**Background**

Drummers sit for hours with both feet working pedals, so the seat carries their whole weight. Many also want support for the back. We need a drum throne stool with a backrest and a folding base, for players who rehearse at home and carry their gear to shows. We plan 8,000 a year, in the middle of the market: cost counts on every piece, but the stool must feel solid.

**Goals**

- Seat height adjusts by at least 100 mm for adult players, and the setting doesn't wander during playing.
- Seat at least 460 mm wide and 370 mm long, leaving the thighs free to move.
- Back pad at least 300 x 110 mm, adjustable by at least 45 mm in height and in depth.
- The seat can be turned freely or held, and comes off for transport.
- The base folds into a circle of 180 mm.
- Total mass no more than 11 kg.

**Constraints**

- Seat load 1,870 N, for players up to 190 kg. Backrest load 400 N rearward at its middle, or 200 N near either end, with the base held.
- Stability to EN 1022 with a player seated.
- The feet stay within a 620 mm circle, because pedals and stands share the floor.
- Spare seats must fit our base, and our seat must fit spare bases: the trade uses a 22.2 mm (7/8 inch) round post, and four M8 screws in a square with a 222 mm diagonal.
- Indoor use, with sweat, stage dust and rough loading. Setting up needs only hands and the drum key that every drummer carries.
- We have press, tube, machining, welding, woodworking and sewing shops, and regular suppliers of castings, forgings, mouldings, extrusions, plating and standard hardware.

# The design

**What the player does to it**

The seat must carry 1,870 N and the back pad 400 N. A player never sits quite central, so I let one leg take half the weight, 935 N. The backrest is the harder case, because its load acts high above the floor and bends everything below it.

**A saddle, and a backrest that turns with it**

A round seat 460 mm across would still be about 350 mm wide 150 mm ahead of the column, just where the thighs swing. A saddle tapering to a nose is about 60 mm narrower there. I make it 516 x 414 mm over the covers, and sink the foam by about 63 mm at each front side.

The backrest could stand on the base, but then it would stay behind when the seat turns. I hang it under the seat instead. A bent arm slides in a steel channel behind the column, and a stem carrying the pad slides on the arm's upright. The arm has a slot for each movement, with 55 mm of travel, and an M8 knob clamps each.

The arm is 35 x 18 mm flat oval tube with a 3 mm wall. The flat faces stop it from rolling in the channel, which a round tube would do. With the pad at its highest, 400 N acts 342 mm above the level run: 137 Nm. The section through a slot has a modulus of about 780 mm³, so it sees 175 MPa, half the yield of S355.

**Height without steps**

A pin through a row of holes is cheap, but its steps would be 20 mm or so. A gas spring is smooth, but it needs a lever and swivels all the time. I choose a screw: a Tr 28 x 5 spindle in a steel collar on top of the centre tube. It moves 5 mm a turn. Its lead angle is atan(5 / (π x 25.5)) = 3.6 degrees, below the friction angle of greased steel, so weight alone doesn't wind it down.

Besides that friction, two things hold the setting. A brass-tipped wing screw presses on the thread and takes up its play. A memory lock clamps round the spindle, and its tongue drops into a slot in the collar. The player slackens both, the lock with a drum key, turns the seat, and tightens them again.

The spindle's foot carries an acetal bush in the tube's bore, sized to 30.4 mm. The bush guides the spindle, and its cone meets the nut's mouth as the upper stop. At the bottom the seat's socket meets the lock. That leaves 109 mm of travel.

At full height the pad's middle is 493 mm above the nut, so 400 N gives 197 Nm. On the 22.5 mm thread root that is 176 MPa, against a yield of about 305 MPa for normalised C45. Repeated leaning, which works on the thread's notch, must still be tested.

**Holding the seat on a plain post**

The post size is given. A screw pressing on one side of it would mark it and let the seat rock. I use a socket bored to 22.3 mm whose lower 17 mm is split into two jaws, drawn together by an M8 wing screw. The post's end bears on the socket's floor: 1,870 N on the 290 mm² inside its chamfer is 6.5 MPa. The screw therefore carries no weight. Slackened a little, the seat turns or lifts off.

**Three legs, each of two strips**

Three feet stand on any floor. A single 20 x 4 mm strip per leg would carry the weight on edge, but 100 N sideways at the foot, about 325 mm from the pivot, gives 32.5 Nm on a modulus of 53 mm³. That is about 610 MPa, and it would bend. Two strips, 20 mm apart at the hub and closing to 4.2 mm at the strut, share the load and carry much of its moment as push and pull.

Each strut lies level when the base is open, so its pull doesn't lift the lower hub. For 935 N at the foot's outer tip it pulls 935 x 236 / 192 = 1,150 N, or 32 MPa across its rivet hole. The lower hub slides up the tube to fold the legs and comes down on a cross pin. A wing screw presses a steel plate on the tube and holds either position.

**Making it at 8,000 a year**

Strips, struts and plates are stamped, since there are 48,000 leg strips a year to pay for the dies. That asks for one thickness per piece, and round holes clear of the bends. The hubs and memory lock are zinc die castings, and the seat bracket is aluminium, for its weight. All need draft, even walls, and stock where they are bored. Spindle and collar are turned. Sleeve and bush are injection moulded, the feet compression moulded in rubber.

The seat's board is routed from 15 mm plywood; the back's is pressed from veneers to a curve. Both foams are moulded. The seat's covers are sewn, pulled over and stapled; the back's closes with a zip underneath. Rivets, screws, knobs, tee nuts and tube plugs are bought.

The upper hub and the collar are both pressed on the tube. I give the hub the larger seat, 34.4 mm against 34.0 mm, so it passes freely over the collar's. The collar then bottoms on the tube's end and the hub's top face, so its press fit needn't carry the weight.

**Putting it together**

The stop pin goes into the tube, then the lower hub with its push plate and sleeve, then the upper hub. The spindle is screwed through the collar and gets its bush and stop bolt from below, because the bush can't pass the nut. The set is pressed on the tube. Struts and strips are riveted with nylon washers at every pivot, and the feet pushed on. The hand screws and the memory lock follow. The seat is upholstered before bracket and channel are screwed under it; the nut plate for the arm is dropped into the channel first, because the board then shuts it in. Seat, arm and pad go on last.

**Against the brief**

- Height travel: met, 109 mm. The seat top runs from about 539 to 648 mm, which is high for short players. A shorter centre tube must lower it, and make up for the 12 mm that the collar's deep socket adds; how far depends on the fold.
- Holding the height: to be tested, with 200 N at a pad end, about 29 Nm round the column.
- Seat size: met, 516 x 414 mm. Freedom for the thighs: to be tested by players.
- Back pad: met, 346 x 126 mm, with 55 mm of travel in height and in depth.
- Turning and removal: met. Holding: to be tested; I estimate that the clamp holds about 30 Nm with 3 Nm on its screw, hardly more than those 29 Nm. For a real margin the screw must sit further from the post, with stouter jaws to match.
- Folded base: met with three legs, about 130 mm across. With the fourth it must be drawn again and measured against the 180 mm.
- Mass: missed, 11.8 kg against 11 kg. The thick tube, stout hubs and back plate buy stiffness, and I keep them. This 0.8 kg, and about as much again for the leg added below, must come off other pieces; which ones has to be worked out.
- Seat load: to be tested. In the legs the sums leave ample room: a pivot rivet sees 1,480 N in double shear, 26 MPa, and at the strut's rivet 935 N x 50 mm bends the two strips, on 517 mm³, with 90 MPa, about a quarter of their yield. The seat's board and bracket have yet to be worked out.
- Backrest load: to be tested. At full height, 400 N gives 208 Nm at the tube's top. In a socket 28 mm deep, I estimate that the collar's press fit would start to gape near 160 Nm. I make the socket 40 mm deep, and the collar as much taller to keep its thread. The limit grows with the square of the depth, to 160 x (40 / 28)² = 327 Nm, and even a third less would cover the 208 Nm. The bush carries part of the moment past it, but this is the place to watch.
- Foot circle: met, 552 mm; with four legs it takes up the whole 620 mm.
- Stability: missed. The line between two feet lies 166 mm from the column, under a seat that reaches 258 mm to each side. I estimate tipping at about 108 N on the pad, and 83 N with the arm out, against the 115 to 126 N of EN 1022. Weight near the seat's side edge also tips it. Using the whole 620 mm circle would move the line out by only 17 mm. The player's feet are on the pedals, so the base must use it and get a fourth leg, though four feet can rock on a floor where three stand. With the feet's corners 302 mm out and 37 mm aside, the line lies (302 + 37) x cos 45° = 240 mm out, and at 25 N per 35 mm, as for the arm, the 83 N become about 136 N. That is only 8% above 126 N, and EN 1022 asks more of a lower seat, so tipping to the back and to the side must be tested.
- Post and screw pattern: met, 22.2 mm and 222 mm.
- Hands and drum key only: met.
- Solid feel: not shown. The pad's sway under load and the play in the joints must be worked out, then judged by players.
- Sweat, dust and rough loading: to be tested. The steel parts we make are chromed, zinc-plated or painted.
- Cost: not costed.

Three smaller points remain. The rim of the relief hole in the seat clamp can take a small local set under the heaviest loads or at 5 Nm on the screw, so the clamp mustn't be tightened without a post in it. That stays open until the stouter jaws keep the rim below yield. The leg strips, seat channel and arm collar are bent at a radius of one thickness, so the strip must be ordered in cold-forming quality. And the strip ends stand directly on rubber, at about 2 MPa under an 80 kg player, but 935 / 128 = 7.3 MPa when one leg takes half of the 1,870 N. They could cut into it, so each foot needs a steel plate under them.

The model that follows doesn't have the fourth leg, the shorter centre tube, the lighter pieces, the stouter seat clamp or the plates in the feet yet. It can't be released without them, and without the fourth leg a player could fall.

design.py (build123d, millimetres) builds the pieces and their assembly, and ends with product, the parts list, where each made piece names the folder of its shop programs. Part 1 of 2:

FILE: design.py
from functools import cache
from math import atan2, cos, degrees, exp, hypot, radians, sin, tan

from build123d import *

# Tripod
LEG_ANGLES = (178, 298, 58)
PIVOT_R, PIVOT_Z = 40, 260  # legs on the upper hub
KNEE_R, STRUT_Z, FORK_R = 226, 68, 35  # the strut lies level between its two rivets
STRIP_W, STRIP_T, LEG_GAP = 20, 4, 20
JOG, JOG_FROM = 28, 14  # the pressed offset: angle, and distance from the knee's rivet
ANKLE, ANKLE_R, TOE_Z = 20, 15, 14  # past the knee each strip turns down into the foot
STRUT_W, STRUT_T = 18, 3
RIVET_D, RIVET_HOLE = 6, 6.2
NYLON_T, PLAY = 0.5, 0.1  # a washer on each side of every pivot
FOOT_ROWS = [  # z, heel, toe, width at the heel and at the toe, slope
    (0, -16, 36, 22, 74, 0), (15, -15.5, 34, 21, 69, 0), (30, -15, 28, 20, 54, 5), (48, -14, 14, 19, 23, 12)]
FOOT_GRIP, FOOT_CORES = 0.6, [(19, 17), (19, -17)]
HUB_D, HUB_H, EAR_T = 51, 28, 4
HUB_BOSS, HUB_BOSS_D, HUB_SCREW_AT = 35, 15, 300  # the wing screw's boss
PUSH_T, PUSH_W, PUSH_PLAY, PUSH_WALL = 4, 12, 0.7, 6
PUSH_NECK, PUSH_END, PUSH_END_W = HUB_H + 3, 5, 20
HUB_TRAVEL, LEG_SWING, STRUT_SWING = 115.17, 41.5, 84.8  # until the feet meet
RING_D, RING_H = 49, 3  # the black rim of the hub's sleeve
SLEEVE_BORE, SLEEVE_D, BARB, BARB_PLAY = 35.5, 38.5, 1, 0.4
PIN_D, PIN_L = 5, 40  # ISO 8752 pin that stops the hub
DRAFT, CAST_R = 1.5, 1

# Column
TUBE_D, TUBE_WALL, TUBE_Z = 35, 2.5, 38
TUBE_BORE = 30.4  # sized for the guide bush
HUB_SEAT, NUT_SEAT, PRESS = 34.4, 34, 0.05  # upper hub and base collar are each pressed on a knurl, which is drawn smooth
TOP_HUB_D, TOP_HUB_H = 45, 24
NUT_D, NUT_H, SOCKET_H, NUT_SCREW_Z = 50, 68, 40, 54
THREAD_PAD_D, THREAD_PAD_L = 6, 1.5  # the brass tip of the collar's wing screw; wider than the lead, so it always lies on a crest
TIP_SHANK_D, TIP_SHANK_L = 4, 4  # the tip's shank, tight in the screw's end
THREAD_D, LEAD, ROOT_D, ROOT_W = 28, 5, 22.5, 1.8  # Tr 28 x 5, ISO 2904, greased
NUT_BORE, NUT_ROOT_D = 23, 28.5
POST_D, POST_L, RUNOUT_R = 22.2, 45, 6  # the 7/8 inch post that spare seats take; the spindle's foot has the same diameter
CENTRE_D, STOP_THREAD, STOP_HOLE, STOP_WASHER_T = 9.5, 18, 24, 3
BUSH_BORE, BUSH_D, BUSH_L, BUSH_NOSE = 22.3, 27.4, 55, 2
BUSH_RING_D, BUSH_RING_H = TUBE_BORE - 0.2, 3
BUSH_RINGS = (0, 6, 12, BUSH_L - BUSH_NOSE - BUSH_RING_H)
LOCK_D, LOCK_H, LOCK_BORE = 40, 16, 28.2
LOCK_EAR, LOCK_SLIT, LOCK_SCREW_R, LOCK_LEDGE = 6, 2.5, 24.5, 5.1
KEY_W, KEY_H, KEY_T, KEY_PLAY = 8, 5, 4.8, 0.4  # the memory lock's tongue
RISE = 42  # left above the height that is drawn

# Seat; z = 0 is the underside of its board
BOARD_Z, SEAT_H, CROWN, SHOULDER_R = 472, 134, 7, 15
SEAT_CORNERS = [(-241, 0, 60), (-66, 276, 130), (84, 236, 140), (180, 143, 150)]  # x, y, radius
HOLLOW, HOLLOW_X, HOLLOW_Y, HOLLOW_W = 68, -158, 202, 132  # under each thigh
CLOTH, SEAM_DROP, STITCH_DROP = 1, 12, 6
NOSE_EDGE = [(122, -10), (102, 36), (88, 68), (62, 102)]  # where each border ends: along the thigh's side, and up
BORDER_EDGE = [(166, -10), (173, 20), (190, 45), (230, 68)]

# Under the seat
BOARD_T, HEM, HEM_R = 15, 20, 3
STAPLE_IN, STAPLE_PITCH = 12, 24
VENT_D, VENTS = 50, [(-150, 0), *((x, y) for x in (-70, 0, 70) for y in (-160, 160))]
CORE_D, CORE_PITCH, CORE_X, CORE_COVER = 48, 70, 30, 45  # hollows in the foam's underside, and the foam left over them
BOLT_D, BOLT_HOLE, TAP_HOLE, TEE_HOLE = 8, 9, 6.8, 10
WASHER_T, SPRING_T = 1.6, 2
BRACKET_R = 111  # holes on the 222 diagonal of spare seat plates
BRACKET_T, BRACKET_H, BRACKET_TIP = 5, 48, 15
RIB_T, RIB_END, RIB_END_H = 6, 101, 15
SOCKET_D, SOCKET_BORE = 31, 22.3
JAW_H, JAW_SLIT, CROSS_SLIT = 17, 5, 1.5  # the socket's mouth is cast with a slit, and sawn free as two jaws
SAW_D, SAW_TO = 100, 5
RELIEF_D, RELIEF_X, RELIEF_Z = 10, 2, JAW_H + 4 - BRACKET_H  # the saw cut ends in a cross hole, which rounds the jaws' roots
BOSS_X, BOSS_W, CLAMP_X = 31.5, 28, 21  # the jaws' ears, and the screw through them
JAW_FLANK, JAW_ROOT_R = 8, 30  # each jaw thickens toward its ear: the flank's angle, and its blend
JAW_EAR_T, JAW_EAR_R, JAW_LIP_X = 8.5, 4, 14.5  # the slit widens between the ears, outside the lips that bear on the post
JAW_CORE_D, JAW_CORE_DEEP, JAW_CORE_X, JAW_CORE_PITCH = 4, 12, 12.5, 19  # a cored hole in the middle of each thick root
LEDGE_T, LEDGE_H, SPACER_D, SPACER_L = 3, 4, 14, 22
PLATE_T, PLATE_FROM, PLATE_L, PLATE_W, PLATE_DEEP = 4, 76, 84, 104, 31
PLATE_HOLES = [(x, y) for x in (14, 70) for y in (-39, 39)]
NUT_PLATE_L, NUT_PLATE_T = 26, 8
NUT_EAR_L, NUT_EAR_PLAY = 13, 1  # the nut plate's ears hang in two windows of the seat plate

# Backrest
ARM_W, ARM_T, ARM_R = 35, 18, 50  # flat oval tube
ARM_X, LEAN = 231, 3
ARM_WALL, ARM_FROM, ARM_UP = 3, 52, 217
SLOT_W, CHANNEL_W = 8.5, ARM_W + 0.8
DEPTH_KNOB_X, DEPTH = 100, (-20, 35)
HEIGHT_KNOB_UP, HEIGHT = 174, (-40, 15)
COLLAR_T, COLLAR_L, COLLAR_W, COLLAR_DEEP = 3, 60, ARM_W + 0.4, 2 * ARM_T - 2
PAD_UP, PAD_R = 327, 850
PAD_W, PAD_H, PAD_T = 332, 126, 72
PAD_FRONT_R, PAD_REAR_R = 48, 20
END_BULGE, END_R, END_LAP = 7, 11, 8
BACK_BOARD_W, BACK_BOARD_H, BACK_BOARD_T = 290, 84, 12
STEM_FROM, STEM_TO = -196, 6
PLUG_HEAD, PLUG_DEEP = 2, 8
BACK_PLATE_W, BACK_PLATE_H, BACK_PLATE_T = 110, 60, 4
PAD_SCREWS = [(y, z) for y in (-42, 42) for z in (-18, 18)]
ZIP_L, ZIP_W, ZIP_SLIT = 300, 24, 0.8  # along the pad's underside

# Worked out
LEG_L = hypot(KNEE_R - PIVOT_R, PIVOT_Z - STRUT_Z)
SLOPE = degrees(atan2(PIVOT_Z - STRUT_Z, KNEE_R - PIVOT_R))
FOOT_R, ANKLE_Z = KNEE_R + ANKLE * cos(radians(SLOPE)), STRUT_Z - ANKLE * sin(radians(SLOPE))
TOE = Vector(LEG_L + ANKLE, 0) + Vector(ANKLE_Z - TOE_Z, 0).rotate(Axis.Z, SLOPE - 90)
LUG_T = LEG_GAP - 2 * (NYLON_T + PLAY)
KNEE_GRIP, PIVOT_GRIP = (t + 2 * (NYLON_T + PLAY + STRIP_T) for t in (STRUT_T, LUG_T))
PIN_Z = STRUT_Z - HUB_H / 2 - RING_H - PIN_D / 2
NUT_Z = PIVOT_Z + TOP_HUB_H / 2
TUBE_L = NUT_Z + SOCKET_H - TUBE_Z
BRACKET_Z = BOARD_Z - CLOTH
SPINDLE_Z = NUT_Z + SOCKET_H + BUSH_NOSE - RISE - BUSH_L
SPINDLE_L = BRACKET_Z - BRACKET_T - SPINDLE_Z
RUNOUT_L = (RUNOUT_R ** 2 - (RUNOUT_R - (THREAD_D - POST_D) / 2) ** 2) ** 0.5
CLAMP_Z = JAW_H / 2 - BRACKET_H
WINDOW_L, WINDOW_DEEP = NUT_EAR_L + NUT_EAR_PLAY, PLATE_DEEP - ARM_T + NUT_EAR_PLAY
WINDOW_Y = CHANNEL_W / 2 + 2.5 * PLATE_T
FALL = BRACKET_Z - BRACKET_H - NUT_Z - NUT_H - LOCK_H
ARM_Z = BRACKET_Z - PLATE_DEEP + ARM_T / 2
BRACKET_HOLES = [(BRACKET_R * cos(radians(a)), BRACKET_R * sin(radians(a))) for a in range(45, 360, 90)]
SEAT_HOLES = BRACKET_HOLES + [(PLATE_FROM + x, y) for x, y in PLATE_HOLES]
NOSE, SHOULDER = (Vector(x, y) for x, y, r in SEAT_CORNERS[:2])
THIGH = Plane(NOSE, x_dir=SHOULDER - NOSE, z_dir=(SHOULDER - NOSE).cross(Vector(0, 0, 1)))
PAD_AXIS = Axis((-PAD_R, 0, 0), (0, 0, 1))
PAD_HOLES = [Pos(-PAD_R, 0, z) * Rot(0, 0, degrees(y / PAD_R)) * Pos(PAD_R, 0, 0) * Rot(0, 90, 0) for y, z in PAD_SCREWS]
UP, DOWN = (Align.CENTER, Align.CENTER, Align.MIN), (Align.CENTER, Align.CENTER, Align.MAX)


def turned(points):
    """A round body from its half section (radius, z)."""
    with BuildPart() as part:
        with BuildSketch(Plane.XZ):
            Polygon(*points, align=None)
        revolve(axis=Axis.Z)
    return part.part


def bent(line, thickness, radius):
    """The edge of a strip that is bent along a centre line, with one inside radius."""
    with BuildSketch() as sketch:
        with BuildLine():
            FilletPolyline(*line, radius=radius + thickness / 2)
        trace(line_width=thickness)
    return sketch.sketch


def cast_ring(outside, bore, height):
    """A ring with draft on both sides of its parting, z = 0."""
    lean = height / 2 * tan(radians(DRAFT))
    return turned([(bore / 2, 0), (bore / 2 + lean, -height / 2), (outside / 2 - lean, -height / 2),
                   (outside / 2, 0), (outside / 2 - lean, height / 2), (bore / 2 + lean, height / 2)])


def cast_ear(start, eye, thickness, height):
    """A round-ended ear along x, with draft on both sides of its parting."""
    with BuildPart() as ear:
        with BuildSketch(), Locations((start, 0)):
            Rectangle(eye + height - start, thickness, align=(Align.MIN, Align.CENTER))
        extrude(amount=height / 2, both=True, taper=DRAFT)
        with BuildSketch(Plane.XZ):
            SlotCenterToCenter(2 * eye, height)
        extrude(amount=thickness, both=True, mode=Mode.INTERSECT)
    return ear.part


# Tripod
def strip_outline():
    """A leg strip from the side: x runs from the pivot to the knee."""
    with BuildSketch() as sketch:
        add(bent([(0, 0), (LEG_L + ANKLE, 0), TOE], STRIP_W, ANKLE_R - STRIP_W / 2))
        fillet(sketch.vertices().sort_by_distance(TOE)[:2], STRIP_T / 2)
        Circle(STRIP_W / 2)
    return sketch.sketch


def strip_line():
    """The centre line of a leg strip from above."""
    wide, knee = (LEG_GAP + STRIP_T) / 2, (KNEE_GRIP - STRIP_T) / 2
    run = (wide - knee) / tan(radians(JOG))
    return [(-STRIP_W, wide), (LEG_L - JOG_FROM - run, wide), (LEG_L - JOG_FROM, knee), (LEG_L + 4 * ANKLE, knee)]


def make_right_strip():
    with BuildPart() as strip:
        extrude(strip_outline(), amount=LEG_GAP, dir=(0, 0, 1))
        with BuildSketch(Plane.XZ):
            add(bent(strip_line(), STRIP_T, STRIP_T))
        extrude(amount=3 * STRIP_W, both=True, mode=Mode.INTERSECT)
        with Locations((0, 0), (LEG_L, 0)):
            Hole(RIVET_HOLE / 2)
    return strip.part


def make_left_strip():
    return make_right_strip().mirror(Plane.XY)


def make_strut():
    length = KNEE_R - FORK_R
    with BuildPart() as strut:
        with BuildSketch():
            SlotCenterToCenter(length, STRUT_W)
            with GridLocations(length, 0, 2, 1):
                Circle(RIVET_HOLE / 2, mode=Mode.SUBTRACT)
        extrude(amount=STRUT_T)
    return strut.part


def make_foot():
    with BuildPart() as foot:
        for z, heel, toe, heel_w, toe_w, slope in FOOT_ROWS:
            with BuildSketch(Plane.XY.offset(z).rotated((0, -slope, 0))) as row:
                with BuildLine():
                    sides = Polyline((toe - toe_w / 9, toe_w / 2), (heel, heel_w / 2), (heel, -heel_w / 2), (toe - toe_w / 9, -toe_w / 2))
                    ThreePointArc(sides @ 1, (toe, 0), sides @ 0)
                make_face()
                fillet(row.vertices(), 3.5)
        loft()
        with Locations((0, 0, TOE_Z)), GridLocations(0, KNEE_GRIP - STRIP_T, 1, 2):  # pockets, tight on the strips
            Box(STRIP_W - FOOT_GRIP, STRIP_T - FOOT_GRIP, STRUT_Z, align=UP, mode=Mode.SUBTRACT)
        with Locations(*FOOT_CORES):
            Cone(6, 4.5, 20, align=UP, mode=Mode.SUBTRACT)
    return foot.part


def make_lower_hub(machined=True):
    """The wing screw's boss points along +x, between two of the forks; the push plate lies in a pocket behind it."""
    pocket = TUBE_D / 2 + PUSH_T + PUSH_PLAY
    with BuildPart() as hub:
        add(cast_ring(HUB_D, SLEEVE_D + 0.1, HUB_H), rotation=(0, 0, 120))
        with PolarLocations(0, 3, 60), GridLocations(0, KNEE_GRIP - EAR_T, 1, 2):
            add(cast_ear(HUB_D / 2 - 3, FORK_R, EAR_T, STRUT_W))
        fillet(hub.edges(Select.NEW), CAST_R)
        with BuildSketch(), Locations((pocket + PUSH_WALL, 0)):
            RectangleRounded(PUSH_WALL + 2, PUSH_W + PUSH_PLAY + 2 * PUSH_WALL, 2, align=(Align.MAX, Align.CENTER))
        extrude(amount=HUB_H / 2, both=True, taper=DRAFT)
        with BuildSketch(Plane.YZ.offset(pocket)):
            Circle(HUB_BOSS_D / 2)
        extrude(amount=HUB_BOSS - pocket)
        with BuildSketch():
            RectangleRounded(2 * pocket, PUSH_W + PUSH_PLAY, 0.5, align=Align.CENTER)
            split(bisect_by=Plane.YZ)
        extrude(amount=HUB_H / 2, both=True, taper=-DRAFT, mode=Mode.SUBTRACT)
        if machined:
            with PolarLocations(FORK_R, 3, 60):
                Cylinder(RIVET_HOLE / 2, STRUT_W, rotation=(90, 0, 0), mode=Mode.SUBTRACT)
            Cylinder(BOLT_D / 2, HUB_BOSS, rotation=(0, 90, 0), align=UP, mode=Mode.SUBTRACT)
    return hub.part


def make_push_plate():
    """Spreads the wing screw's force along the tube. Its wide ends keep it in the hub."""
    with BuildPart() as plate:
        with BuildSketch() as blank:
            Rectangle(PUSH_NECK, PUSH_W)
            with GridLocations(PUSH_NECK + PUSH_END, 0, 2, 1):
                Rectangle(PUSH_END, PUSH_END_W)
            fillet(blank.vertices(), 1.5)
        extrude(amount=PUSH_T)
    return plate.part


def sleeve_outside():
    """From the barb up to the ring, as (radius, z)."""
    seat, catch, end = SLEEVE_D / 2, -HUB_H / 2 - BARB_PLAY, HUB_H / 2 + RING_H
    return [(seat - 0.3, -end), (seat + BARB, catch - BARB), (seat + BARB, catch), (seat, catch), (seat, HUB_H / 2),
            (RING_D / 2, HUB_H / 2), (RING_D / 2 - 0.1, end - 1), (RING_D / 2 - 1, end)]


def make_hub_sleeve():
    """Slit, so that it snaps into the hub; the push plate stands in the slit."""
    bore, end = SLEEVE_BORE / 2, HUB_H / 2 + RING_H
    with BuildPart() as sleeve:
        add(turned([(bore + 0.3, -end), *sleeve_outside(), (bore + 0.3, end), (bore, HUB_H / 2)]))
        with BuildSketch(Plane.XY.offset(HUB_H / 2)), Locations((bore, 0)):
            Rectangle(RING_D / 2, PUSH_END_W + 1)
        extrude(amount=2 * end, both=True, taper=-DRAFT, mode=Mode.SUBTRACT)
    return sleeve.part


# Column
def tube_end():
    """From the top down: the base collar's seat, then the larger one of the upper hub, which so passes clear over the first."""
    nut, hub, step = NUT_SEAT / 2, HUB_SEAT / 2, TUBE_L - SOCKET_H
    return [(nut - 0.5, TUBE_L), (nut, TUBE_L - 0.5), (nut, step), (hub, step - 1), (hub, step - TOP_HUB_H), (TUBE_D / 2, step - TOP_HUB_H)]


def make_centre_tube():
    with BuildPart() as tube:
        add(turned([(TUBE_BORE / 2, 0), (TUBE_BORE / 2, TUBE_L), *tube_end(), (TUBE_D / 2, 0)]))
        with Locations(Plane.YZ.shift_origin((0, 0, PIN_Z - TUBE_Z))):
            Hole(PIN_D / 2)
    return tube.part


def make_upper_hub(machined=True):
    """Each lug fills the gap between its leg's strips: two cheeks, joined by a web that ends short of the rivet."""
    root = TOP_HUB_D / 2 - 3.5
    with BuildPart() as lug:
        with BuildSketch(), Locations((root, 0)):
            Rectangle(PIVOT_R - EAR_T - root, LUG_T - EAR_T, align=(Align.MIN, Align.CENTER))
        extrude(amount=EAR_T / 2, both=True, taper=DRAFT)
        with GridLocations(0, LUG_T - EAR_T, 1, 2):
            add(cast_ear(root, PIVOT_R, EAR_T, STRIP_W + 2))
        fillet(lug.edges(Select.NEW).filter_by(lambda e: e.center().X > root + 1), 1.5 * CAST_R)
    with BuildPart() as hub:
        add(cast_ring(TOP_HUB_D, HUB_SEAT - 1.4, TOP_HUB_H))
        with PolarLocations(0, 3):
            add(lug.part)
        fillet(hub.edges(Select.NEW), CAST_R)
        if machined:
            Hole((HUB_SEAT - PRESS) / 2)
            with PolarLocations(PIVOT_R, 3):
                Cylinder(RIVET_HOLE / 2, PIVOT_GRIP, rotation=(90, 0, 0), mode=Mode.SUBTRACT)
    return hub.part


def thread_turn(root, mouth):
    """One turn of the trapezoidal groove between two diameters, starting at +x."""
    half = ROOT_W / 2 + abs(mouth - root) / 2 * tan(radians(15))
    with BuildPart() as groove:
        with BuildLine():
            Helix(LEAD, LEAD, root / 2)
        with BuildSketch(Plane.XZ):
            Polygon((root / 2, -ROOT_W / 2), (mouth / 2, -half), (mouth / 2, half), (root / 2, ROOT_W / 2), align=None)
        sweep(is_frenet=True)
    return groove.part


def spindle_end(length):
    """A plain end as (radius, distance from the end); between the last two points a radius leads up to the thread."""
    r = POST_D / 2
    return [(r - 1.5, 0), (r, 1.5), (r, length), (THREAD_D / 2, length + RUNOUT_L)]


def make_spindle():
    groove = thread_turn(ROOT_D, THREAD_D + 1)
    foot, post = spindle_end(BUSH_L - BUSH_NOSE), [(r, SPINDLE_L - z) for r, z in spindle_end(POST_L)[::-1]]
    with BuildPart() as spindle:
        with BuildSketch(Plane.XZ):
            with BuildLine():
                Polyline(*post[1:], (0, SPINDLE_L), (0, 0), *foot[:3])
                RadiusArc(*foot[2:], RUNOUT_R)
                Line(foot[3], post[0])
                RadiusArc(*post[:2], RUNOUT_R)
            make_face()
        revolve(axis=Axis.Z)
        for z in range(BUSH_L - LEAD, int(SPINDLE_L - POST_L), LEAD):
            add(Pos(0, 0, z) * groove, mode=Mode.SUBTRACT)
        add(turned([(0, 0), (CENTRE_D / 2, 0), (BOLT_D / 2, (CENTRE_D - BOLT_D) / 2 / tan(radians(30))), (BOLT_D / 2, STOP_THREAD),
                    (TAP_HOLE / 2, STOP_THREAD), (TAP_HOLE / 2, STOP_HOLE - 2), (0, STOP_HOLE)]), mode=Mode.SUBTRACT)
    return spindle.part


def collar_bore():
    socket, root, crests = (NUT_SEAT - PRESS) / 2, NUT_ROOT_D / 2 + 0.25, NUT_BORE / 2
    return [(socket + 0.8, 0), (socket, 0.8), (socket, SOCKET_H), (root, SOCKET_H), (crests, SOCKET_H + root - crests), (crests, NUT_H - root + crests), (root, NUT_H)]


def make_base_collar():
    """The spindle's nut, pressed on the tube's knurled end. The wing screw lies under the slot, opposite the memory lock's ears."""
    r, groove = NUT_D / 2, thread_turn(NUT_ROOT_D, NUT_BORE - 1)
    with BuildPart() as collar:
        add(turned([*collar_bore(), (r - 1, NUT_H), (r, NUT_H - 1), (r, 1), (r - 1, 0)]))
        for z in range(SOCKET_H - LEAD * 2, NUT_H + LEAD, LEAD):
            add(Pos(0, 0, z + LEAD / 2) * groove, mode=Mode.SUBTRACT)
        with Locations((r, 0, NUT_H)):
            Box(NUT_D - 10, KEY_W, 2 * (KEY_H + KEY_PLAY), mode=Mode.SUBTRACT)
        with Locations((0, 0, NUT_SCREW_Z)):
            Cylinder(BOLT_D / 2, NUT_D, rotation=(0, 90, 0), align=UP, mode=Mode.SUBTRACT)
    return collar.part


def bush_outside():
    """Four rings, as (radius, z): the lower three run in the tube; the top one and the cone on it stop in the nut's mouth."""
    root, tip, mouth = BUSH_D / 2, BUSH_RING_D / 2, collar_bore()[3][0]
    rings = [p for z in BUSH_RINGS for p in ((root, z - 0.2), (tip, z), (tip, z + BUSH_RING_H), (root, z + BUSH_RING_H + 0.2))]
    return [*rings[1:-1], (mouth, BUSH_L - BUSH_NOSE), (mouth - BUSH_NOSE, BUSH_L)]


def make_guide_bush():
    return turned([(BUSH_BORE / 2, 0), *bush_outside(), (BUSH_BORE / 2 + BUSH_L * tan(radians(0.55)), BUSH_L)])

def make_memory_lock(machined=True):
    with BuildPart() as lock:
        add(cast_ring(LOCK_D, LOCK_BORE - 1.2, LOCK_H))
        with BuildSketch(), Locations((-LOCK_D / 2, 0)):
            Rectangle(LOCK_D / 2, LOCK_SLIT + 2)
        extrude(amount=LOCK_H, both=True, mode=Mode.SUBTRACT)
        with Locations(Rot(0, 0, 180)), GridLocations(0, LOCK_SLIT + LOCK_EAR, 1, 2):
            add(cast_ear(LOCK_BORE / 2 - 0.6, LOCK_SCREW_R, LOCK_EAR, LOCK_H))
        with BuildSketch(), Locations((LOCK_LEDGE - LOCK_SCREW_R, LOCK_EAR)):  # a ledge that keeps the nut from turning
            Rectangle(LOCK_EAR, LOCK_LEDGE, align=Align.MIN)
        extrude(amount=LOCK_H / 2, both=True, taper=DRAFT)
        with BuildSketch(Plane.XY.offset(-LOCK_H / 2)), Locations(((LOCK_D + LOCK_BORE) / 4, 0)):
            Rectangle(KEY_T, KEY_W - KEY_PLAY)
        extrude(amount=-KEY_H, taper=DRAFT)
        if machined:
            Hole(LOCK_BORE / 2)
            with Locations((-LOCK_SCREW_R, 0)):
                Cylinder(3.3, LOCK_D, rotation=(90, 0, 0), mode=Mode.SUBTRACT)
        else:
            with BuildSketch(), Locations((1.1 - LOCK_BORE / 2, 0)):  # a web across the slit, which is bored away
                Rectangle(2, LOCK_SLIT + LOCK_EAR)
            extrude(amount=LOCK_H / 2, both=True, taper=DRAFT)
    return lock.part


# Seat
def crest(x, y):
    """The height of the foam: a crown, less a hollow under each thigh."""
    hollows = sum(exp(-(hypot(x - HOLLOW_X, y - side * HOLLOW_Y) / HOLLOW_W) ** 2) for side in (1, -1))
    return SEAT_H - CROWN * (hypot(x, y) / NOSE.length) ** 2 - HOLLOW * hollows


@cache
def seat_outline(grow=0):
    corners = SEAT_CORNERS + [(x, -y, r) for x, y, r in SEAT_CORNERS[:0:-1]]
    with BuildSketch() as sketch:
        Polygon(*[(x, y) for x, y, r in corners[::-1]], align=None)
        for x, y, r in corners:
            fillet(sketch.vertices().sort_by_distance((x, y, 0))[0], r)
        if grow:
            offset(amount=grow)
    return sketch.sketch


@cache
def saddle(lift):
    """A block whose top is the saddle's surface."""
    with BuildPart() as block:
        for y in range(-270, 271, 45):
            with BuildSketch(Plane.XZ.offset(-y)):
                with BuildLine():
                    top = Spline([(x, crest(x, y) + lift) for x in range(-250, 201, 45)])
                    Polyline(top @ 1, (200, -2 * HEM), (-250, -2 * HEM), top @ 0)
                make_face()
        loft()
    return block.part


@cache
def cushion(grow):
    with BuildPart() as body:
        with BuildSketch(Plane.XY.offset(-CLOTH - grow)):
            add(seat_outline(grow))
        extrude(amount=2 * SEAT_H)
        add(saddle(grow), mode=Mode.INTERSECT)
        fillet(body.faces().sort_by(Axis.Z)[-1].edges(), SHOULDER_R + grow)
        fillet(body.edges().group_by(Axis.Z)[0], HEM_R + grow)
    return body.part


def make_seat_foam():
    with BuildPart() as foam:
        add(cushion(0))
        split(bisect_by=Plane.XY.offset(BOARD_T))
        for place in GridLocations(CORE_PITCH, CORE_PITCH, 4, 4):
            x, y = place.position.X + CORE_X, place.position.Y
            with Locations((x, y, BOARD_T)):
                Cone(CORE_D / 2, CORE_D / 2 - 3, round(crest(x, y)) - BOARD_T - CORE_COVER, align=UP, mode=Mode.SUBTRACT)
    return foam.part


def make_seat_board():
    with BuildPart() as board:
        extrude(seat_outline(), amount=BOARD_T, dir=(0, 0, 1))
        fillet(board.edges().group_by(Axis.Z)[0], HEM_R)
        with Locations(*SEAT_HOLES):
            Hole(TEE_HOLE / 2)
        with Locations(*VENTS):
            Hole(VENT_D / 2)
    return board.part


def make_bottom_cover():
    with BuildPart() as cover:
        with BuildSketch():
            add(seat_outline(-HEM_R))
            with Locations(*SEAT_HOLES):
                Circle(TEE_HOLE / 2, mode=Mode.SUBTRACT)
        extrude(amount=CLOTH)
    return cover.part


def make_seat_top():
    with BuildPart() as cloth:  # runs on under the borders
        add(cushion(CLOTH))
        add(cushion(0), mode=Mode.SUBTRACT)
        extrude(seat_outline(-HEM), amount=HEM, dir=(0, 0, -1), mode=Mode.SUBTRACT)
    return cloth.part


@cache
def thigh_gaps():
    """Where the cloth runs down between the borders."""
    with BuildPart() as gaps:
        with BuildSketch(THIGH):
            with BuildLine():
                Spline(NOSE_EDGE)
                Spline(BORDER_EDGE)
                for end, z in ((0, -2 * HEM), (-1, SEAT_H)):
                    Polyline(NOSE_EDGE[end], (NOSE_EDGE[end][0], z), (BORDER_EDGE[end][0], z), BORDER_EDGE[end])
            make_face()
        extrude(amount=2 * HEM, both=True)
        mirror(about=Plane.XZ)
    return gaps.part


@cache
def borders(lasted=True):
    """The nose border and the seat border, turned under the board all round; or as they are sewn, with a straight skirt."""
    with BuildPart() as band:
        for grow, mode in ((2 * CLOTH, Mode.ADD), (CLOTH, Mode.SUBTRACT)):
            wall = extrude(Pos(0, 0, -CLOTH - grow if lasted else -HEM) * seat_outline(grow), amount=2 * SEAT_H, dir=(0, 0, 1), mode=Mode.PRIVATE)
            add(wall.fillet(HEM_R + grow, wall.edges().group_by(Axis.Z)[0]) if lasted else wall, mode=mode)
        extrude(seat_outline(-HEM), amount=HEM, dir=(0, 0, -1), mode=Mode.SUBTRACT)  # the hem's pleats on the curves are drawn flat
        add(saddle(-SEAM_DROP), mode=Mode.INTERSECT)
        add(thigh_gaps(), mode=Mode.SUBTRACT)
    return band.solids().sort_by(Axis.X)


def make_nose_border():
    return borders()[0]


def make_seat_border():
    return borders()[1]


def bracket_rib(deep):
    with BuildPart() as rib:
        with BuildSketch(), Locations((BRACKET_R / 2, 0)):
            Rectangle(BRACKET_R, RIB_T)
        extrude(amount=-BRACKET_H, taper=DRAFT)
        add(turned([(0, 0), (RIB_END, 0), (RIB_END - 1, -RIB_END_H), (SOCKET_D / 2, -deep), (0, -deep)]), mode=Mode.INTERSECT)
    return rib.part


def socket_outline():
    """The socket's mouth: a flank runs from the ring to each ear, and a ledge on one ear keeps the square nut from turning."""
    start = Vector(0, SOCKET_D / 2).rotate(Axis.Z, JAW_FLANK)
    root = Vector(start.X - (start.Y - BOSS_W / 2) / tan(radians(JAW_FLANK)), BOSS_W / 2)
    with BuildSketch() as outline:
        with BuildLine():
            FilletPolyline(start, root, (-BOSS_X, root.Y), radius=JAW_ROOT_R)
            mirror(about=Plane.XZ)
            ThreePointArc(start, (SOCKET_D / 2, 0), (start.X, -start.Y))
            Line((-BOSS_X, root.Y), (-BOSS_X, -root.Y))
        make_face()
        with Locations((-BOSS_X, root.Y)):
            Rectangle(LEDGE_T, LEDGE_H, align=Align.MIN)
        fillet(outline.vertices().group_by(Axis.X)[0], 2 * CAST_R)
    return outline.sketch


def make_seat_bracket(machined=True):
    """Hangs from its top face, z = 0. The post bears on the socket's floor; a screw draws the jaws shut."""
    lean, slit_z = BRACKET_H * tan(radians(DRAFT)), JAW_H - BRACKET_H
    with BuildPart() as bracket:
        with BuildSketch(Plane.XY.offset(-BRACKET_H)):
            add(socket_outline())
        extrude(amount=BRACKET_H)
        draft(bracket.faces() - bracket.faces().filter_by(Plane.XY), Plane.XY.offset(-BRACKET_H), -DRAFT)
        fillet(bracket.edges().sort_by_distance((LEDGE_T - BOSS_X, BOSS_W / 2, -BRACKET_H / 2))[0], CAST_R)
        for start, deep in ((-45, BRACKET_H - 2), (135, -slit_z - CROSS_SLIT - 0.5)):  # the front ribs end above the jaws
            with PolarLocations(0, 2, start, 180):
                add(bracket_rib(deep))
        chamfer(bracket.edges(Select.NEW).sort_by(Axis.X)[:2], RIB_T / 2)  # leaves no knife edge in the die, between front ribs and boss
        with BuildSketch() as star:
            with PolarLocations(0, 4, 45):
                Polygon((0, -19), (BRACKET_R, -BRACKET_TIP), (BRACKET_R, BRACKET_TIP), (0, 19), align=None)
            fillet(star.vertices().filter_by(lambda v: hypot(v.X, v.Y) < BRACKET_R / 2), 25)
            with Locations(*BRACKET_HOLES):
                Circle(BRACKET_TIP)
        extrude(amount=-BRACKET_T, taper=2 * DRAFT)
        fillet(bracket.faces().filter_by(Plane.XY).sort_by(Axis.Z)[-2].inner_wires().edges(), CAST_R)
        with BuildSketch() as pocket:  # cores out the boss above the jaws
            Rectangle(BOSS_X - 3, BOSS_W - 6, align=(Align.MAX, Align.CENTER))
            Circle(SOCKET_D / 2, mode=Mode.SUBTRACT)
            fillet(pocket.vertices(), 1.5)
        extrude(amount=slit_z + CROSS_SLIT + 2, taper=DRAFT, mode=Mode.SUBTRACT)
        with BuildSketch(Plane.XY.offset(slit_z + CROSS_SLIT / 2)), Locations((-BOSS_X, 0)):
            Rectangle(2 * BOSS_X - SOCKET_D / 2, JAW_SLIT)
            RectangleRounded(2 * (BOSS_X - JAW_LIP_X), BOSS_W - 2 * JAW_EAR_T, JAW_EAR_R)  # cores out the ears from inside
        extrude(amount=-JAW_H - CROSS_SLIT, taper=-DRAFT, mode=Mode.SUBTRACT)
        with Locations((-JAW_CORE_X, 0, -BRACKET_H)), GridLocations(0, JAW_CORE_PITCH, 1, 2):
            Cone(JAW_CORE_D / 2, JAW_CORE_D / 2 - 0.6, JAW_CORE_DEEP, align=UP, mode=Mode.SUBTRACT)
        with Locations(*BRACKET_HOLES):
            Cone(BOLT_HOLE / 2 - 0.3, BOLT_HOLE / 2 - 0.7, BRACKET_T, align=DOWN, mode=Mode.SUBTRACT)
        if machined:
            with Locations((0, 0, -BRACKET_T)):
                Cylinder(SOCKET_BORE / 2, BRACKET_H, align=DOWN, mode=Mode.SUBTRACT)
            with Locations(*BRACKET_HOLES):
                Hole(BOLT_HOLE / 2)
            with Locations((-CLAMP_X, 0, CLAMP_Z)):
                Cylinder(BOLT_HOLE / 2, 2 * BOSS_W, rotation=(90, 0, 0), mode=Mode.SUBTRACT)
            with Locations((SAW_TO - SAW_D / 2, 0, slit_z)):
                Cylinder(SAW_D / 2, CROSS_SLIT, align=UP, mode=Mode.SUBTRACT)
            with Locations((RELIEF_X, 0, RELIEF_Z)):
                Cylinder(RELIEF_D / 2, 2 * SOCKET_D, rotation=(90, 0, 0), mode=Mode.SUBTRACT)
        else:
            with Locations((0, 0, -BRACKET_T - 0.5)):
                Cone(SOCKET_BORE / 2 - 0.3, SOCKET_BORE / 2 - 0.3 - lean, BRACKET_H - BRACKET_T, align=DOWN, mode=Mode.SUBTRACT)
    return bracket.part


# Backrest
def plate_line():
    wall, floor = (CHANNEL_W + PLATE_T) / 2, -PLATE_DEEP - PLATE_T / 2
    return [(-PLATE_W / 2, -PLATE_T / 2), (-wall, -PLATE_T / 2), (-wall, floor), (wall, floor), (wall, -PLATE_T / 2), (PLATE_W / 2, -PLATE_T / 2)]


def make_seat_plate():
    """The nut plate drops into its two windows from above, and the seat's board then shuts it in."""
    with BuildPart() as windows:
        Box(WINDOW_L, 2 * WINDOW_Y, WINDOW_DEEP, align=DOWN)
        fillet(windows.edges().filter_by(Axis.Z) + windows.edges().filter_by(Axis.Y).group_by(Axis.Z)[0], 1)
    with BuildPart() as plate:
        with BuildSketch(Plane.YZ):
            add(bent(plate_line(), PLATE_T, PLATE_T))
        extrude(amount=PLATE_L, dir=(1, 0, 0))
        fillet(plate.edges().filter_by(Axis.Z).filter_by(lambda e: abs(e.center().Y) > PLATE_W / 2 - 1), PLATE_T)
        with Locations(*PLATE_HOLES, (DEPTH_KNOB_X - PLATE_FROM, 0)):
            Hole(BOLT_HOLE / 2)
        with Locations((DEPTH_KNOB_X - PLATE_FROM, 0)):
            add(windows.part, mode=Mode.SUBTRACT)
    return plate.part


def collar_line():
    wall = (COLLAR_W + COLLAR_T) / 2
    return [(-wall, COLLAR_DEEP), (-wall, -COLLAR_T / 2), (wall, -COLLAR_T / 2), (wall, COLLAR_DEEP)]


def make_arm_collar():
    with BuildPart() as collar:
        with BuildSketch(Plane.YZ):
            add(bent(collar_line(), COLLAR_T, COLLAR_T))
        extrude(amount=COLLAR_L / 2, both=True)
        fillet(collar.edges().filter_by(Axis.Y).group_by(Axis.Z)[-1], COLLAR_T)
        Hole(BOLT_HOLE / 2)
    return collar.part


def make_nut_plate():
    with BuildPart() as plate:
        with BuildSketch() as blank:
            Rectangle(NUT_PLATE_L, ARM_W)
            Rectangle(NUT_EAR_L, CHANNEL_W + 2.5 * PLATE_T)
            fillet(blank.vertices(), 1.5)
            Circle(BOLT_D / 2, mode=Mode.SUBTRACT)
        extrude(amount=NUT_PLATE_T)
    return plate.part


def oval():
    with BuildSketch() as section:
        SlotOverall(ARM_W, ARM_T)
        SlotOverall(ARM_W - 2 * ARM_WALL, ARM_T - 2 * ARM_WALL, mode=Mode.SUBTRACT)
    return section.sketch


def make_arm():
    """Its origin is the corner of its centre line."""
    upright = Plane.YZ.rotated((0, LEAN, 0))
    with BuildPart() as arm:
        with BuildLine():
            FilletPolyline((ARM_FROM - ARM_X, 0, 0), (0, 0, 0), upright.y_dir * ARM_UP, radius=ARM_R)
        with BuildSketch(Plane.YZ.offset(ARM_FROM - ARM_X)):
            add(oval())
        sweep()
        with BuildSketch(), Locations((DEPTH_KNOB_X - ARM_X - sum(DEPTH) / 2, 0)):
            SlotCenterToCenter(DEPTH[1] - DEPTH[0] - SLOT_W + BOLT_D, SLOT_W)
        with BuildSketch(upright), Locations((0, HEIGHT_KNOB_UP + sum(HEIGHT) / 2)):
            SlotCenterToCenter(HEIGHT[1] - HEIGHT[0] - SLOT_W + BOLT_D, SLOT_W, rotation=90)
        extrude(amount=ARM_T, both=True, mode=Mode.SUBTRACT)
    return arm.part


def make_back_stem():
    with BuildPart() as stem:
        with BuildSketch(Plane.XY.offset(STEM_FROM)):
            add(oval(), rotation=90)
        extrude(amount=STEM_TO - STEM_FROM)
        with Locations(Plane.YZ), Locations((0, HEIGHT_KNOB_UP - PAD_UP)):
            Hole(SLOT_W / 2)
    return stem.part


def pad_section(inset):
    with BuildSketch() as section:
        with Locations((-PAD_T / 2, 0)):
            Rectangle(PAD_T - 2 * inset, PAD_H - 2 * inset)
        fillet(section.vertices().group_by(Axis.X)[0], PAD_FRONT_R - inset)
        fillet(section.vertices().group_by(Axis.X)[-1], PAD_REAR_R - inset)
    return section.sketch


def curved(section, half_angle):
    """A section swept along the curve of the backrest, whose rear face passes through the origin."""
    with BuildPart() as body:
        with BuildSketch(Plane.XZ):
            add(section)
        revolve(axis=PAD_AXIS, revolution_arc=2 * half_angle)
    return body.part.rotate(PAD_AXIS, -half_angle)


@cache
def pad(inset, width, edge=0):
    with BuildPart() as body:
        add(curved(pad_section(inset), 30))
        Box(PAD_R, width, 2 * PAD_H, mode=Mode.INTERSECT)
        if edge:
            fillet(body.faces().filter_by(Plane.XZ).edges(), edge)
    return body.part


def make_back_plate():
    with BuildSketch() as section, Locations((BACK_PLATE_T / 2, 0)):
        Rectangle(BACK_PLATE_T, BACK_PLATE_H)
    with BuildPart() as plate:
        add(curved(section.sketch, degrees(BACK_PLATE_W / 2 / PAD_R)))
        fillet(plate.edges().group_by(SortBy.LENGTH)[0], 2 * BACK_PLATE_T)
        with Locations(*PAD_HOLES):
            Hole(BOLT_HOLE / 2)
    return plate.part


def make_back_board(machined=True):
    with BuildSketch() as section, Locations((-CLOTH - BACK_BOARD_T / 2, 0)):
        Rectangle(BACK_BOARD_T, BACK_BOARD_H)
    with BuildPart() as board:
        add(curved(section.sketch, degrees(BACK_BOARD_W / 2 / PAD_R)))
        if machined:
            with Locations(*PAD_HOLES):
                Hole(TEE_HOLE / 2)
    return board.part


def make_back_foam():
    with BuildPart() as foam:
        add(pad(CLOTH, PAD_W - 2 * END_LAP))
        add(pad(2 * CLOTH, PAD_W + 2 * (END_BULGE - CLOTH), END_R - CLOTH))
        add(make_back_board(machined=False), mode=Mode.SUBTRACT)
    return foam.part


def zip_band(width, high):
    """A strip of the pad's section, about the middle of its underside."""
    with BuildSketch() as band, Locations((-PAD_REAR_R - 2, -PAD_H / 2)):
        Rectangle(width, high)
    return band.sketch


def make_back_cover():
    """One panel, wrapped round the pad; its long edges meet underneath, on the zip."""
    with BuildPart() as cover:
        add(pad(0, PAD_W))
        add(pad(CLOTH, PAD_W + HEM), mode=Mode.SUBTRACT)
        add(curved(zip_band(ZIP_SLIT, HEM), 30), mode=Mode.SUBTRACT)
        with Locations(*PAD_HOLES):
            Hole(TEE_HOLE / 2, depth=BACK_BOARD_T)
    return cover.part


def make_end_panel():
    with BuildPart() as panel:
        add(pad(CLOTH, PAD_W + 2 * END_BULGE, END_R))
        add(pad(2 * CLOTH, PAD_W + 2 * (END_BULGE - CLOTH), END_R - CLOTH), mode=Mode.SUBTRACT)
        split(bisect_by=Plane.ZX.offset(PAD_W / 2 - END_LAP))
    return panel.part


# Bought parts
def make_rivet(grip):
    """Semi-tubular, as set: only the thin wall of its tip is rolled over, so the shank doesn't swell."""
    with BuildPart() as rivet:
        with BuildSketch(Plane.XZ):
            with BuildLine():
                shank = Polyline((5.5, 0.45), (5.5, 0), (RIVET_D / 2, 0), (RIVET_D / 2, -grip), (4.5, -grip))
                RadiusArc(shank @ 1, (2.1, -grip), 1.2)
                bore = Polyline((2.1, -grip), (2.1, 0.3 - grip), (0, 1.2 - grip), (0, 1.8))
                RadiusArc(bore @ 1, shank @ 0, 11.9)
            make_face()
        revolve(axis=Axis.Z)
    return rivet.part


def make_zip():
    """Sewn in under the cover's edges, with its puller between them; its teeth are left off."""
    half = degrees(ZIP_L / 2 / (PAD_R - PAD_REAR_R))
    with BuildPart() as fastener:
        add(curved((pad_section(CLOTH) - pad_section(2 * CLOTH)) & zip_band(ZIP_W, HEM), half))
        add(curved(Pos(0, -1.5) * zip_band(ZIP_SLIT - 0.2, 6), 0.5).rotate(PAD_AXIS, half - 1))
    return fastener.part


def make_wing_screw(length, span=39, high=20):
    lobe = 0.165 * span
    with BuildPart() as screw:
        Cone(8, 6.25, high - 10, align=UP)
        for side in (-1, 1):
            with BuildSketch(Plane.XZ):
                with Locations((side * (span / 2 - lobe), high - lobe)):
                    Circle(lobe)
                with Locations((side * 3, high - 14.5)):
                    Rectangle(3, 7)
                make_hull()
            extrude(amount=2.2, both=True)
        Cylinder(BOLT_D / 2, length, align=DOWN)
        chamfer(screw.edges().group_by(Axis.Z)[0], 0.75)
    return screw.part


def make_thread_pad():
    with BuildPart() as tip:
        Cylinder(THREAD_PAD_D / 2, THREAD_PAD_L, align=UP)
        Cylinder(TIP_SHANK_D / 2, THREAD_PAD_L + TIP_SHANK_L, align=UP)
    return tip.part


def make_collar_screw(length):
    """Sold with its brass tip pressed in."""
    with BuildPart() as screw:
        add(make_wing_screw(length))
        with Locations((0, 0, -length)):
            Cylinder(TIP_SHANK_D / 2, TIP_SHANK_L, align=UP, mode=Mode.SUBTRACT)
    return screw.part


def make_drum_key_screw():
    with BuildPart() as screw:
        Box(5.5, 5.5, 8.3, align=UP)
        Cylinder(5, 1.8, align=UP)
        Cylinder(3, 20, align=DOWN)
    return screw.part


def make_nut(d, flats, height, sides=6):
    with BuildPart() as nut:
        with BuildSketch():
            RegularPolygon(flats / 2, sides, major_radius=False)
            Circle(d / 2, mode=Mode.SUBTRACT)
        extrude(amount=height)
    return nut.part


def make_hex_bolt(length):
    with BuildPart() as bolt:
        with BuildSketch():
            RegularPolygon(6.5, 6, major_radius=False)
        extrude(amount=5.3)
        Cylinder(BOLT_D / 2, length, align=DOWN)
    return bolt.part


def make_button_screw(length):
    with BuildPart() as screw:
        Cylinder(7, 4.4, align=UP)
        fillet(screw.edges().group_by(Axis.Z)[-1], 3.8)
        Cylinder(BOLT_D / 2, length, align=DOWN)
        with BuildSketch(Plane.XY.offset(4.4)):
            RegularPolygon(2.5, 6, major_radius=False)
        extrude(amount=-2.6, mode=Mode.SUBTRACT)
    return screw.part


def make_washer(outside, thickness, bore=8.4):
    return turned([(bore / 2, 0), (outside / 2, 0), (outside / 2, thickness), (bore / 2, thickness)])


def make_tube_plug():
    with BuildPart() as plug:
        with BuildSketch():
            SlotOverall(ARM_W - 0.4, ARM_T - 0.4)
        extrude(amount=PLUG_HEAD)
        fillet(plug.edges().group_by(Axis.Z)[-1], PLUG_HEAD * 0.75)
        with BuildSketch():  # its ribs are drawn as one sleeve
            SlotOverall(ARM_W - 2 * ARM_WALL, ARM_T - 2 * ARM_WALL)
            offset(amount=-2, mode=Mode.SUBTRACT)
        extrude(amount=-PLUG_DEEP)
    return plug.part


def make_tee_nut():
    return turned([(4, -9.5), (TEE_HOLE / 2, -9.5), (TEE_HOLE / 2, 0), (11, 0), (11, 1.5), (4, 1.5)])  # without its four prongs


def make_spring_pin(d, length):
    with BuildPart() as pin:
        Cylinder(d / 2, length, align=DOWN)
        chamfer(pin.edges().filter_by(GeomType.CIRCLE), d / 5, d / 10)
        Hole(0.3 * d)
        with Locations((0, -d / 2)):
            Box(0.6, d, length, align=DOWN, mode=Mode.SUBTRACT)
    return pin.part


def make_staple():
    with BuildPart() as staple:
        with Locations((0, 0, 0.65)):
            Box(12.8, 0.95, 10, align=DOWN)
        Box(11.5, 0.95, 10, align=DOWN, mode=Mode.SUBTRACT)
    return staple.part


def staple_places():
    """One row round the hem: through the borders, and through the cloth between them."""
    row, places = seat_outline(-STAPLE_IN).wire(), []
    for spans, layers in ((row - thigh_gaps(), 3), (row & thigh_gaps(), 2)):
        for span in spans.edges():
            count = round(span.length / STAPLE_PITCH)
            for t in ((k + 0.5) / count for k in range(count)):
                places.append(Plane(span @ t - Vector(0, 0, layers * CLOTH), x_dir=span % t, z_dir=(0, 0, -1)).location)
    return places


def border_seam(edge, inward, arcs):
    """The topstitching of a border, from one thigh to the other."""
    rim, rise = seat_outline(2 * CLOTH).wire(), THIGH * Pos(inward, -STITCH_DROP / 2) * Spline(edge)
    marks = [rise @ (k / 12) for k in range(2, 11)] + [arc @ (k / 8) + Vector(0, 0, SEAT_H) for arc in arcs for k in range(1, 9, 2)]
    feet = [(rim.closest_points(p)[0], p.Z) for p in marks if p.Y > 0]
    half = sorted((Vector(p.X, p.Y, min(z, crest(p.X, p.Y) - SEAM_DROP - STITCH_DROP)) for p, z in feet), key=lambda p: inward * p.X)
    return half + [Vector(p.X, -p.Y, p.Z) for p in half[::-1]]

def pad_seam(y, inset):
    """A row of stitches round the back pad."""
    rim = [pad_section(inset).wire() @ (k / 24) for k in range(25)]
    return [Vector(((PAD_R + p.X) ** 2 - y ** 2) ** 0.5 - PAD_R, y, p.Y) for p in rim]


def copies(name, *numbers):
    return [f"{name}-{n}" for n in numbers]


def put(names, direction, travel, **more):
    return {"put": names if isinstance(names, list) else [names], "from": list(direction), "travel": travel, **more}


def made(name, material, finish, **more):
    return {name: {"folder": name.lower().replace(" ", "_"), "material": material, "finish": finish, **more}}


def screw(name, d, pitch, length, grams):
    thread = {"male": True, "d": d, "pitch": pitch, "from": [0, 0, 0], "to": [0, 0, -length]}
    return {"bought": name, "material": "mild steel", "finish": "chrome", "grams": grams, "threads": [thread]}


def at(place, *point):
    return list((place * Pos(*point)).position)


def way(place, *direction):
    return list((place * Pos(*direction)).position - place.position)


if __name__ == "__main__":
    legs = [Rot(0, 0, a) for a in LEG_ANGLES]
    side = Rot(90, 0, 0)
    strip = Pos(PIVOT_R, 0, PIVOT_Z) * Rot(0, SLOPE, 0) * side
    hub = legs[0] * Pos(0, 0, STRUT_Z) * Rot(0, 0, HUB_SCREW_AT)
    collar, lock = Pos(0, 0, NUT_Z), Pos(0, 0, NUT_Z + NUT_H + LOCK_H / 2)
    seat, under = Pos(0, 0, BOARD_Z), Pos(0, 0, BRACKET_Z)
    clamp, ear = under * Pos(-CLAMP_X, 0, CLAMP_Z) * side, BOSS_W / 2 + (JAW_H + SPACER_D) / 2 * tan(radians(DRAFT))
    brake = collar * Pos(THREAD_D / 2, 0, NUT_SCREW_Z) * Rot(0, 90, 0)
    depth = Pos(DEPTH_KNOB_X, 0, ARM_Z) * Rot(180, 0, 0)
    upright = Pos(ARM_X, 0, ARM_Z) * Rot(0, LEAN, 0)
    height = upright * Pos(0, 0, HEIGHT_KNOB_UP) * Rot(0, 90, 0)
    stem, back = upright * Pos(ARM_T, 0, PAD_UP), upright * Pos(ARM_T / 2 - BACK_PLATE_T, 0, PAD_UP)
    flip = Rot(180, 0, 0)
    bolts = [under * Pos(x, y, -(BRACKET_T if (x, y) in BRACKET_HOLES else PLATE_T)) * flip for x, y in SEAT_HOLES]
    right_strip, left_strip, strut, foot = make_right_strip(), make_left_strip(), make_strut(), make_foot()
    end_panel, plug, nylon_washer = make_end_panel(), make_tube_plug(), make_washer(12, NYLON_T, 6.4)
    knee_rivet, pivot_rivet, tee_nut, staple = make_rivet(KNEE_GRIP), make_rivet(PIVOT_GRIP), make_tee_nut(), make_staple()
    wing_screw, washer, seat_bolt, back_screw = make_wing_screw(16), make_washer(16, WASHER_T), make_hex_bolt(25), make_button_screw(20)
    spring_washer = make_washer(12.7, SPRING_T, 8.1)  # pressed flat, and without its split
    pad_screws = [back * hole * Pos(0, 0, BACK_PLATE_T) for hole in PAD_HOLES]
    pivots = [leg * Pos(r, 0, z) * Rot(a, 0, 0) * Pos(0, 0, grip / 2 - STRIP_T - NYLON_T) for leg in legs for a in (90, -90)
              for r, z, grip in ((FORK_R, STRUT_Z, KNEE_GRIP), (KNEE_R, STRUT_Z, KNEE_GRIP), (PIVOT_R, PIVOT_Z, PIVOT_GRIP))]
    stop = Pos(0, 0, SPINDLE_Z - STOP_WASHER_T) * flip
    tube_ends = [Pos(ARM_FROM, 0, ARM_Z) * Rot(0, -90, 0), upright * Pos(0, 0, ARM_UP),
                 stem * Pos(0, 0, STEM_TO), stem * Pos(0, 0, STEM_FROM) * flip]
    assembly = Compound(children=[
        Pos(0, 0, TUBE_Z) * make_centre_tube(),  # Centre tube-1
        Pos(PIN_L / 2, 0, PIN_Z) * Rot(0, 90, 0) * make_spring_pin(PIN_D, PIN_L),  # Stop pin-1
        legs[0] * Pos(0, 0, PIVOT_Z) * make_upper_hub(),  # Upper hub-1
        hub * make_lower_hub(),  # Lower hub-1
        hub * make_hub_sleeve(),  # Hub sleeve-1
        hub * Pos(TUBE_D / 2, 0, 0) * Rot(0, 90, 0) * make_push_plate(),  # Push plate-1
        hub * Pos(TUBE_D / 2 + PUSH_T + 16, 0, 0) * Rot(0, 90, 0) * wing_screw,  # Wing screw-1
        *[leg * strip * right_strip for leg in legs],  # Right strip
        *[leg * strip * left_strip for leg in legs],  # Left strip
        *[leg * Pos((KNEE_R + FORK_R) / 2, STRUT_T / 2, STRUT_Z) * side * strut for leg in legs],  # Strut
        *[leg * Pos(PIVOT_R, -PIVOT_GRIP / 2, PIVOT_Z) * side * pivot_rivet for leg in legs],  # Leg rivet
        *[leg * Pos(r, -KNEE_GRIP / 2, STRUT_Z) * side * knee_rivet for r in (KNEE_R, FORK_R) for leg in legs],  # Strut rivet
        *[place * nylon_washer for place in pivots],  # Pivot washer
        *[leg * Pos(FOOT_R, 0, 0) * foot for leg in legs],  # Foot
        collar * make_base_collar(),  # Base collar-1
        brake * make_thread_pad(),  # Thread pad-1
        brake * Pos(0, 0, THREAD_PAD_L + 16) * Rot(0, 0, 90) * make_collar_screw(16),  # Collar screw-1
        Pos(0, 0, SPINDLE_Z) * make_spindle(),  # Spindle-1
        Pos(0, 0, SPINDLE_Z) * make_guide_bush(),  # Guide bush-1
        Pos(0, 0, SPINDLE_Z) * flip * make_washer(28, STOP_WASHER_T, 9),  # Stop washer-1
        stop * Pos(0, 0, SPRING_T) * make_hex_bolt(16),  # Stop bolt-1
        lock * make_memory_lock(),  # Memory lock-1
        lock * Pos(-LOCK_SCREW_R, -LOCK_SLIT / 2 - LOCK_EAR, 0) * side * make_drum_key_screw(),  # Lock screw-1
        lock * Pos(-LOCK_SCREW_R, LOCK_SLIT / 2 + LOCK_EAR, 0) * Rot(-90, 0, 30) * make_nut(6, 10, 5.2),  # Lock nut-1
        under * make_seat_bracket(),  # Seat bracket-1
        clamp * Pos(0, 0, -ear) * Rot(180, 0, 45) * make_nut(8, 13, 6.5, sides=4),  # Seat nut-1
        clamp * Pos(0, 0, ear) * make_washer(SPACER_D, SPACER_L),  # Seat spacer-1
        clamp * Pos(0, 0, ear + SPACER_L) * make_wing_screw(60),  # Seat screw-1
        seat * make_seat_board(),  # Seat board-1
        seat * make_seat_foam(),  # Seat foam-1
        seat * make_seat_top(),  # Seat top-1
        seat * make_seat_border(),  # Seat border-1
        seat * make_nose_border(),  # Nose border-1
        under * make_bottom_cover(),  # Bottom cover-1
        *[seat * place * staple for place in staple_places()],  # Staple
        *[seat * Pos(x, y, BOARD_T) * tee_nut for x, y in SEAT_HOLES],  # Tee nut
        *[place * washer for place in bolts],  # Washer
        *[place * Pos(0, 0, WASHER_T + SPRING_T) * seat_bolt for place in bolts],  # Seat bolt
        under * Pos(PLATE_FROM, 0, 0) * make_seat_plate(),  # Seat plate-1
        Pos(ARM_X, 0, ARM_Z) * make_arm(),  # Arm-1
        depth * Pos(0, 0, -ARM_T / 2 - NUT_PLATE_T) * make_nut_plate(),  # Nut plate-1
        depth * Pos(0, 0, ARM_T / 2 + PLATE_T) * washer,  # Washer-9
        depth * Pos(0, 0, ARM_T / 2 + PLATE_T + WASHER_T) * make_wing_screw(35, 50, 36),  # Depth knob-1
        height * Pos(0, 0, -ARM_T / 2) * make_arm_collar(),  # Arm collar-1
        height * Pos(0, 0, -ARM_T / 2 - COLLAR_T) * flip * make_nut(8, 14, 6.5, sides=4),  # Collar nut-1
        height * Pos(0, 0, 1.5 * ARM_T) * washer,  # Washer-10
        height * Pos(0, 0, 1.5 * ARM_T + WASHER_T) * Rot(0, 0, 90) * make_wing_screw(50, 50, 36),  # Height knob-1
        stem * make_back_stem(),  # Back stem-1
        back * make_back_plate(),  # Back plate-1
        back * make_back_board(),  # Back board-1
        back * make_back_foam(),  # Back foam-1
        back * make_back_cover(),  # Back cover-1
        *[back * Rot(a, 0, 0) * end_panel for a in (0, 180)],  # End panel
        back * make_zip(),  # Zip-1
        *[back * hole * Pos(0, 0, -CLOTH - BACK_BOARD_T) * flip * tee_nut for hole in PAD_HOLES],  # Tee nut
        *[place * Pos(0, 0, SPRING_T) * back_screw for place in pad_screws],  # Back screw
        *[place * spring_washer for place in (*(bolt * Pos(0, 0, WASHER_T) for bolt in bolts), *pad_screws, stop)],  # Spring washer
        *[place * Rot(0, 0, 90) * plug for place in tube_ends],  # Tube plug
    ])
    X, Y, Z = Vector(1, 0, 0), Vector(0, 1, 0), Vector(0, 0, 1)
    across, outward = [Vector(way(leg, 0, 1, 0)) for leg in legs], [Vector(way(leg, 1, 0, 0)) for leg in legs]
    rear, rising = Vector(way(upright, 1, 0, 0)), Vector(way(upright, 0, 0, 1))
    normals = [Vector(way(place, 0, 0, 1)) for place in pad_screws[::2]]
    arcs = seat_outline(2 * CLOTH).edges().filter_by(GeomType.CIRCLE).sort_by(Axis.X)
    seams = [("seat", seat, "#b3202a", border_seam(NOSE_EDGE, -STITCH_DROP, arcs[:1])),
             ("seat", seat, "#b3202a", border_seam(BORDER_EDGE, STITCH_DROP, arcs[1:])),
             *[("back", back, "#bdbab0", pad_seam(end * y, inset)) for end in (1, -1) for y, inset in ((PAD_W / 2 - END_LAP, 0), (PAD_W / 2 + 1, 2 * CLOTH))]]

    staples = copies("Staple", *range(1, len(staple_places()) + 1))
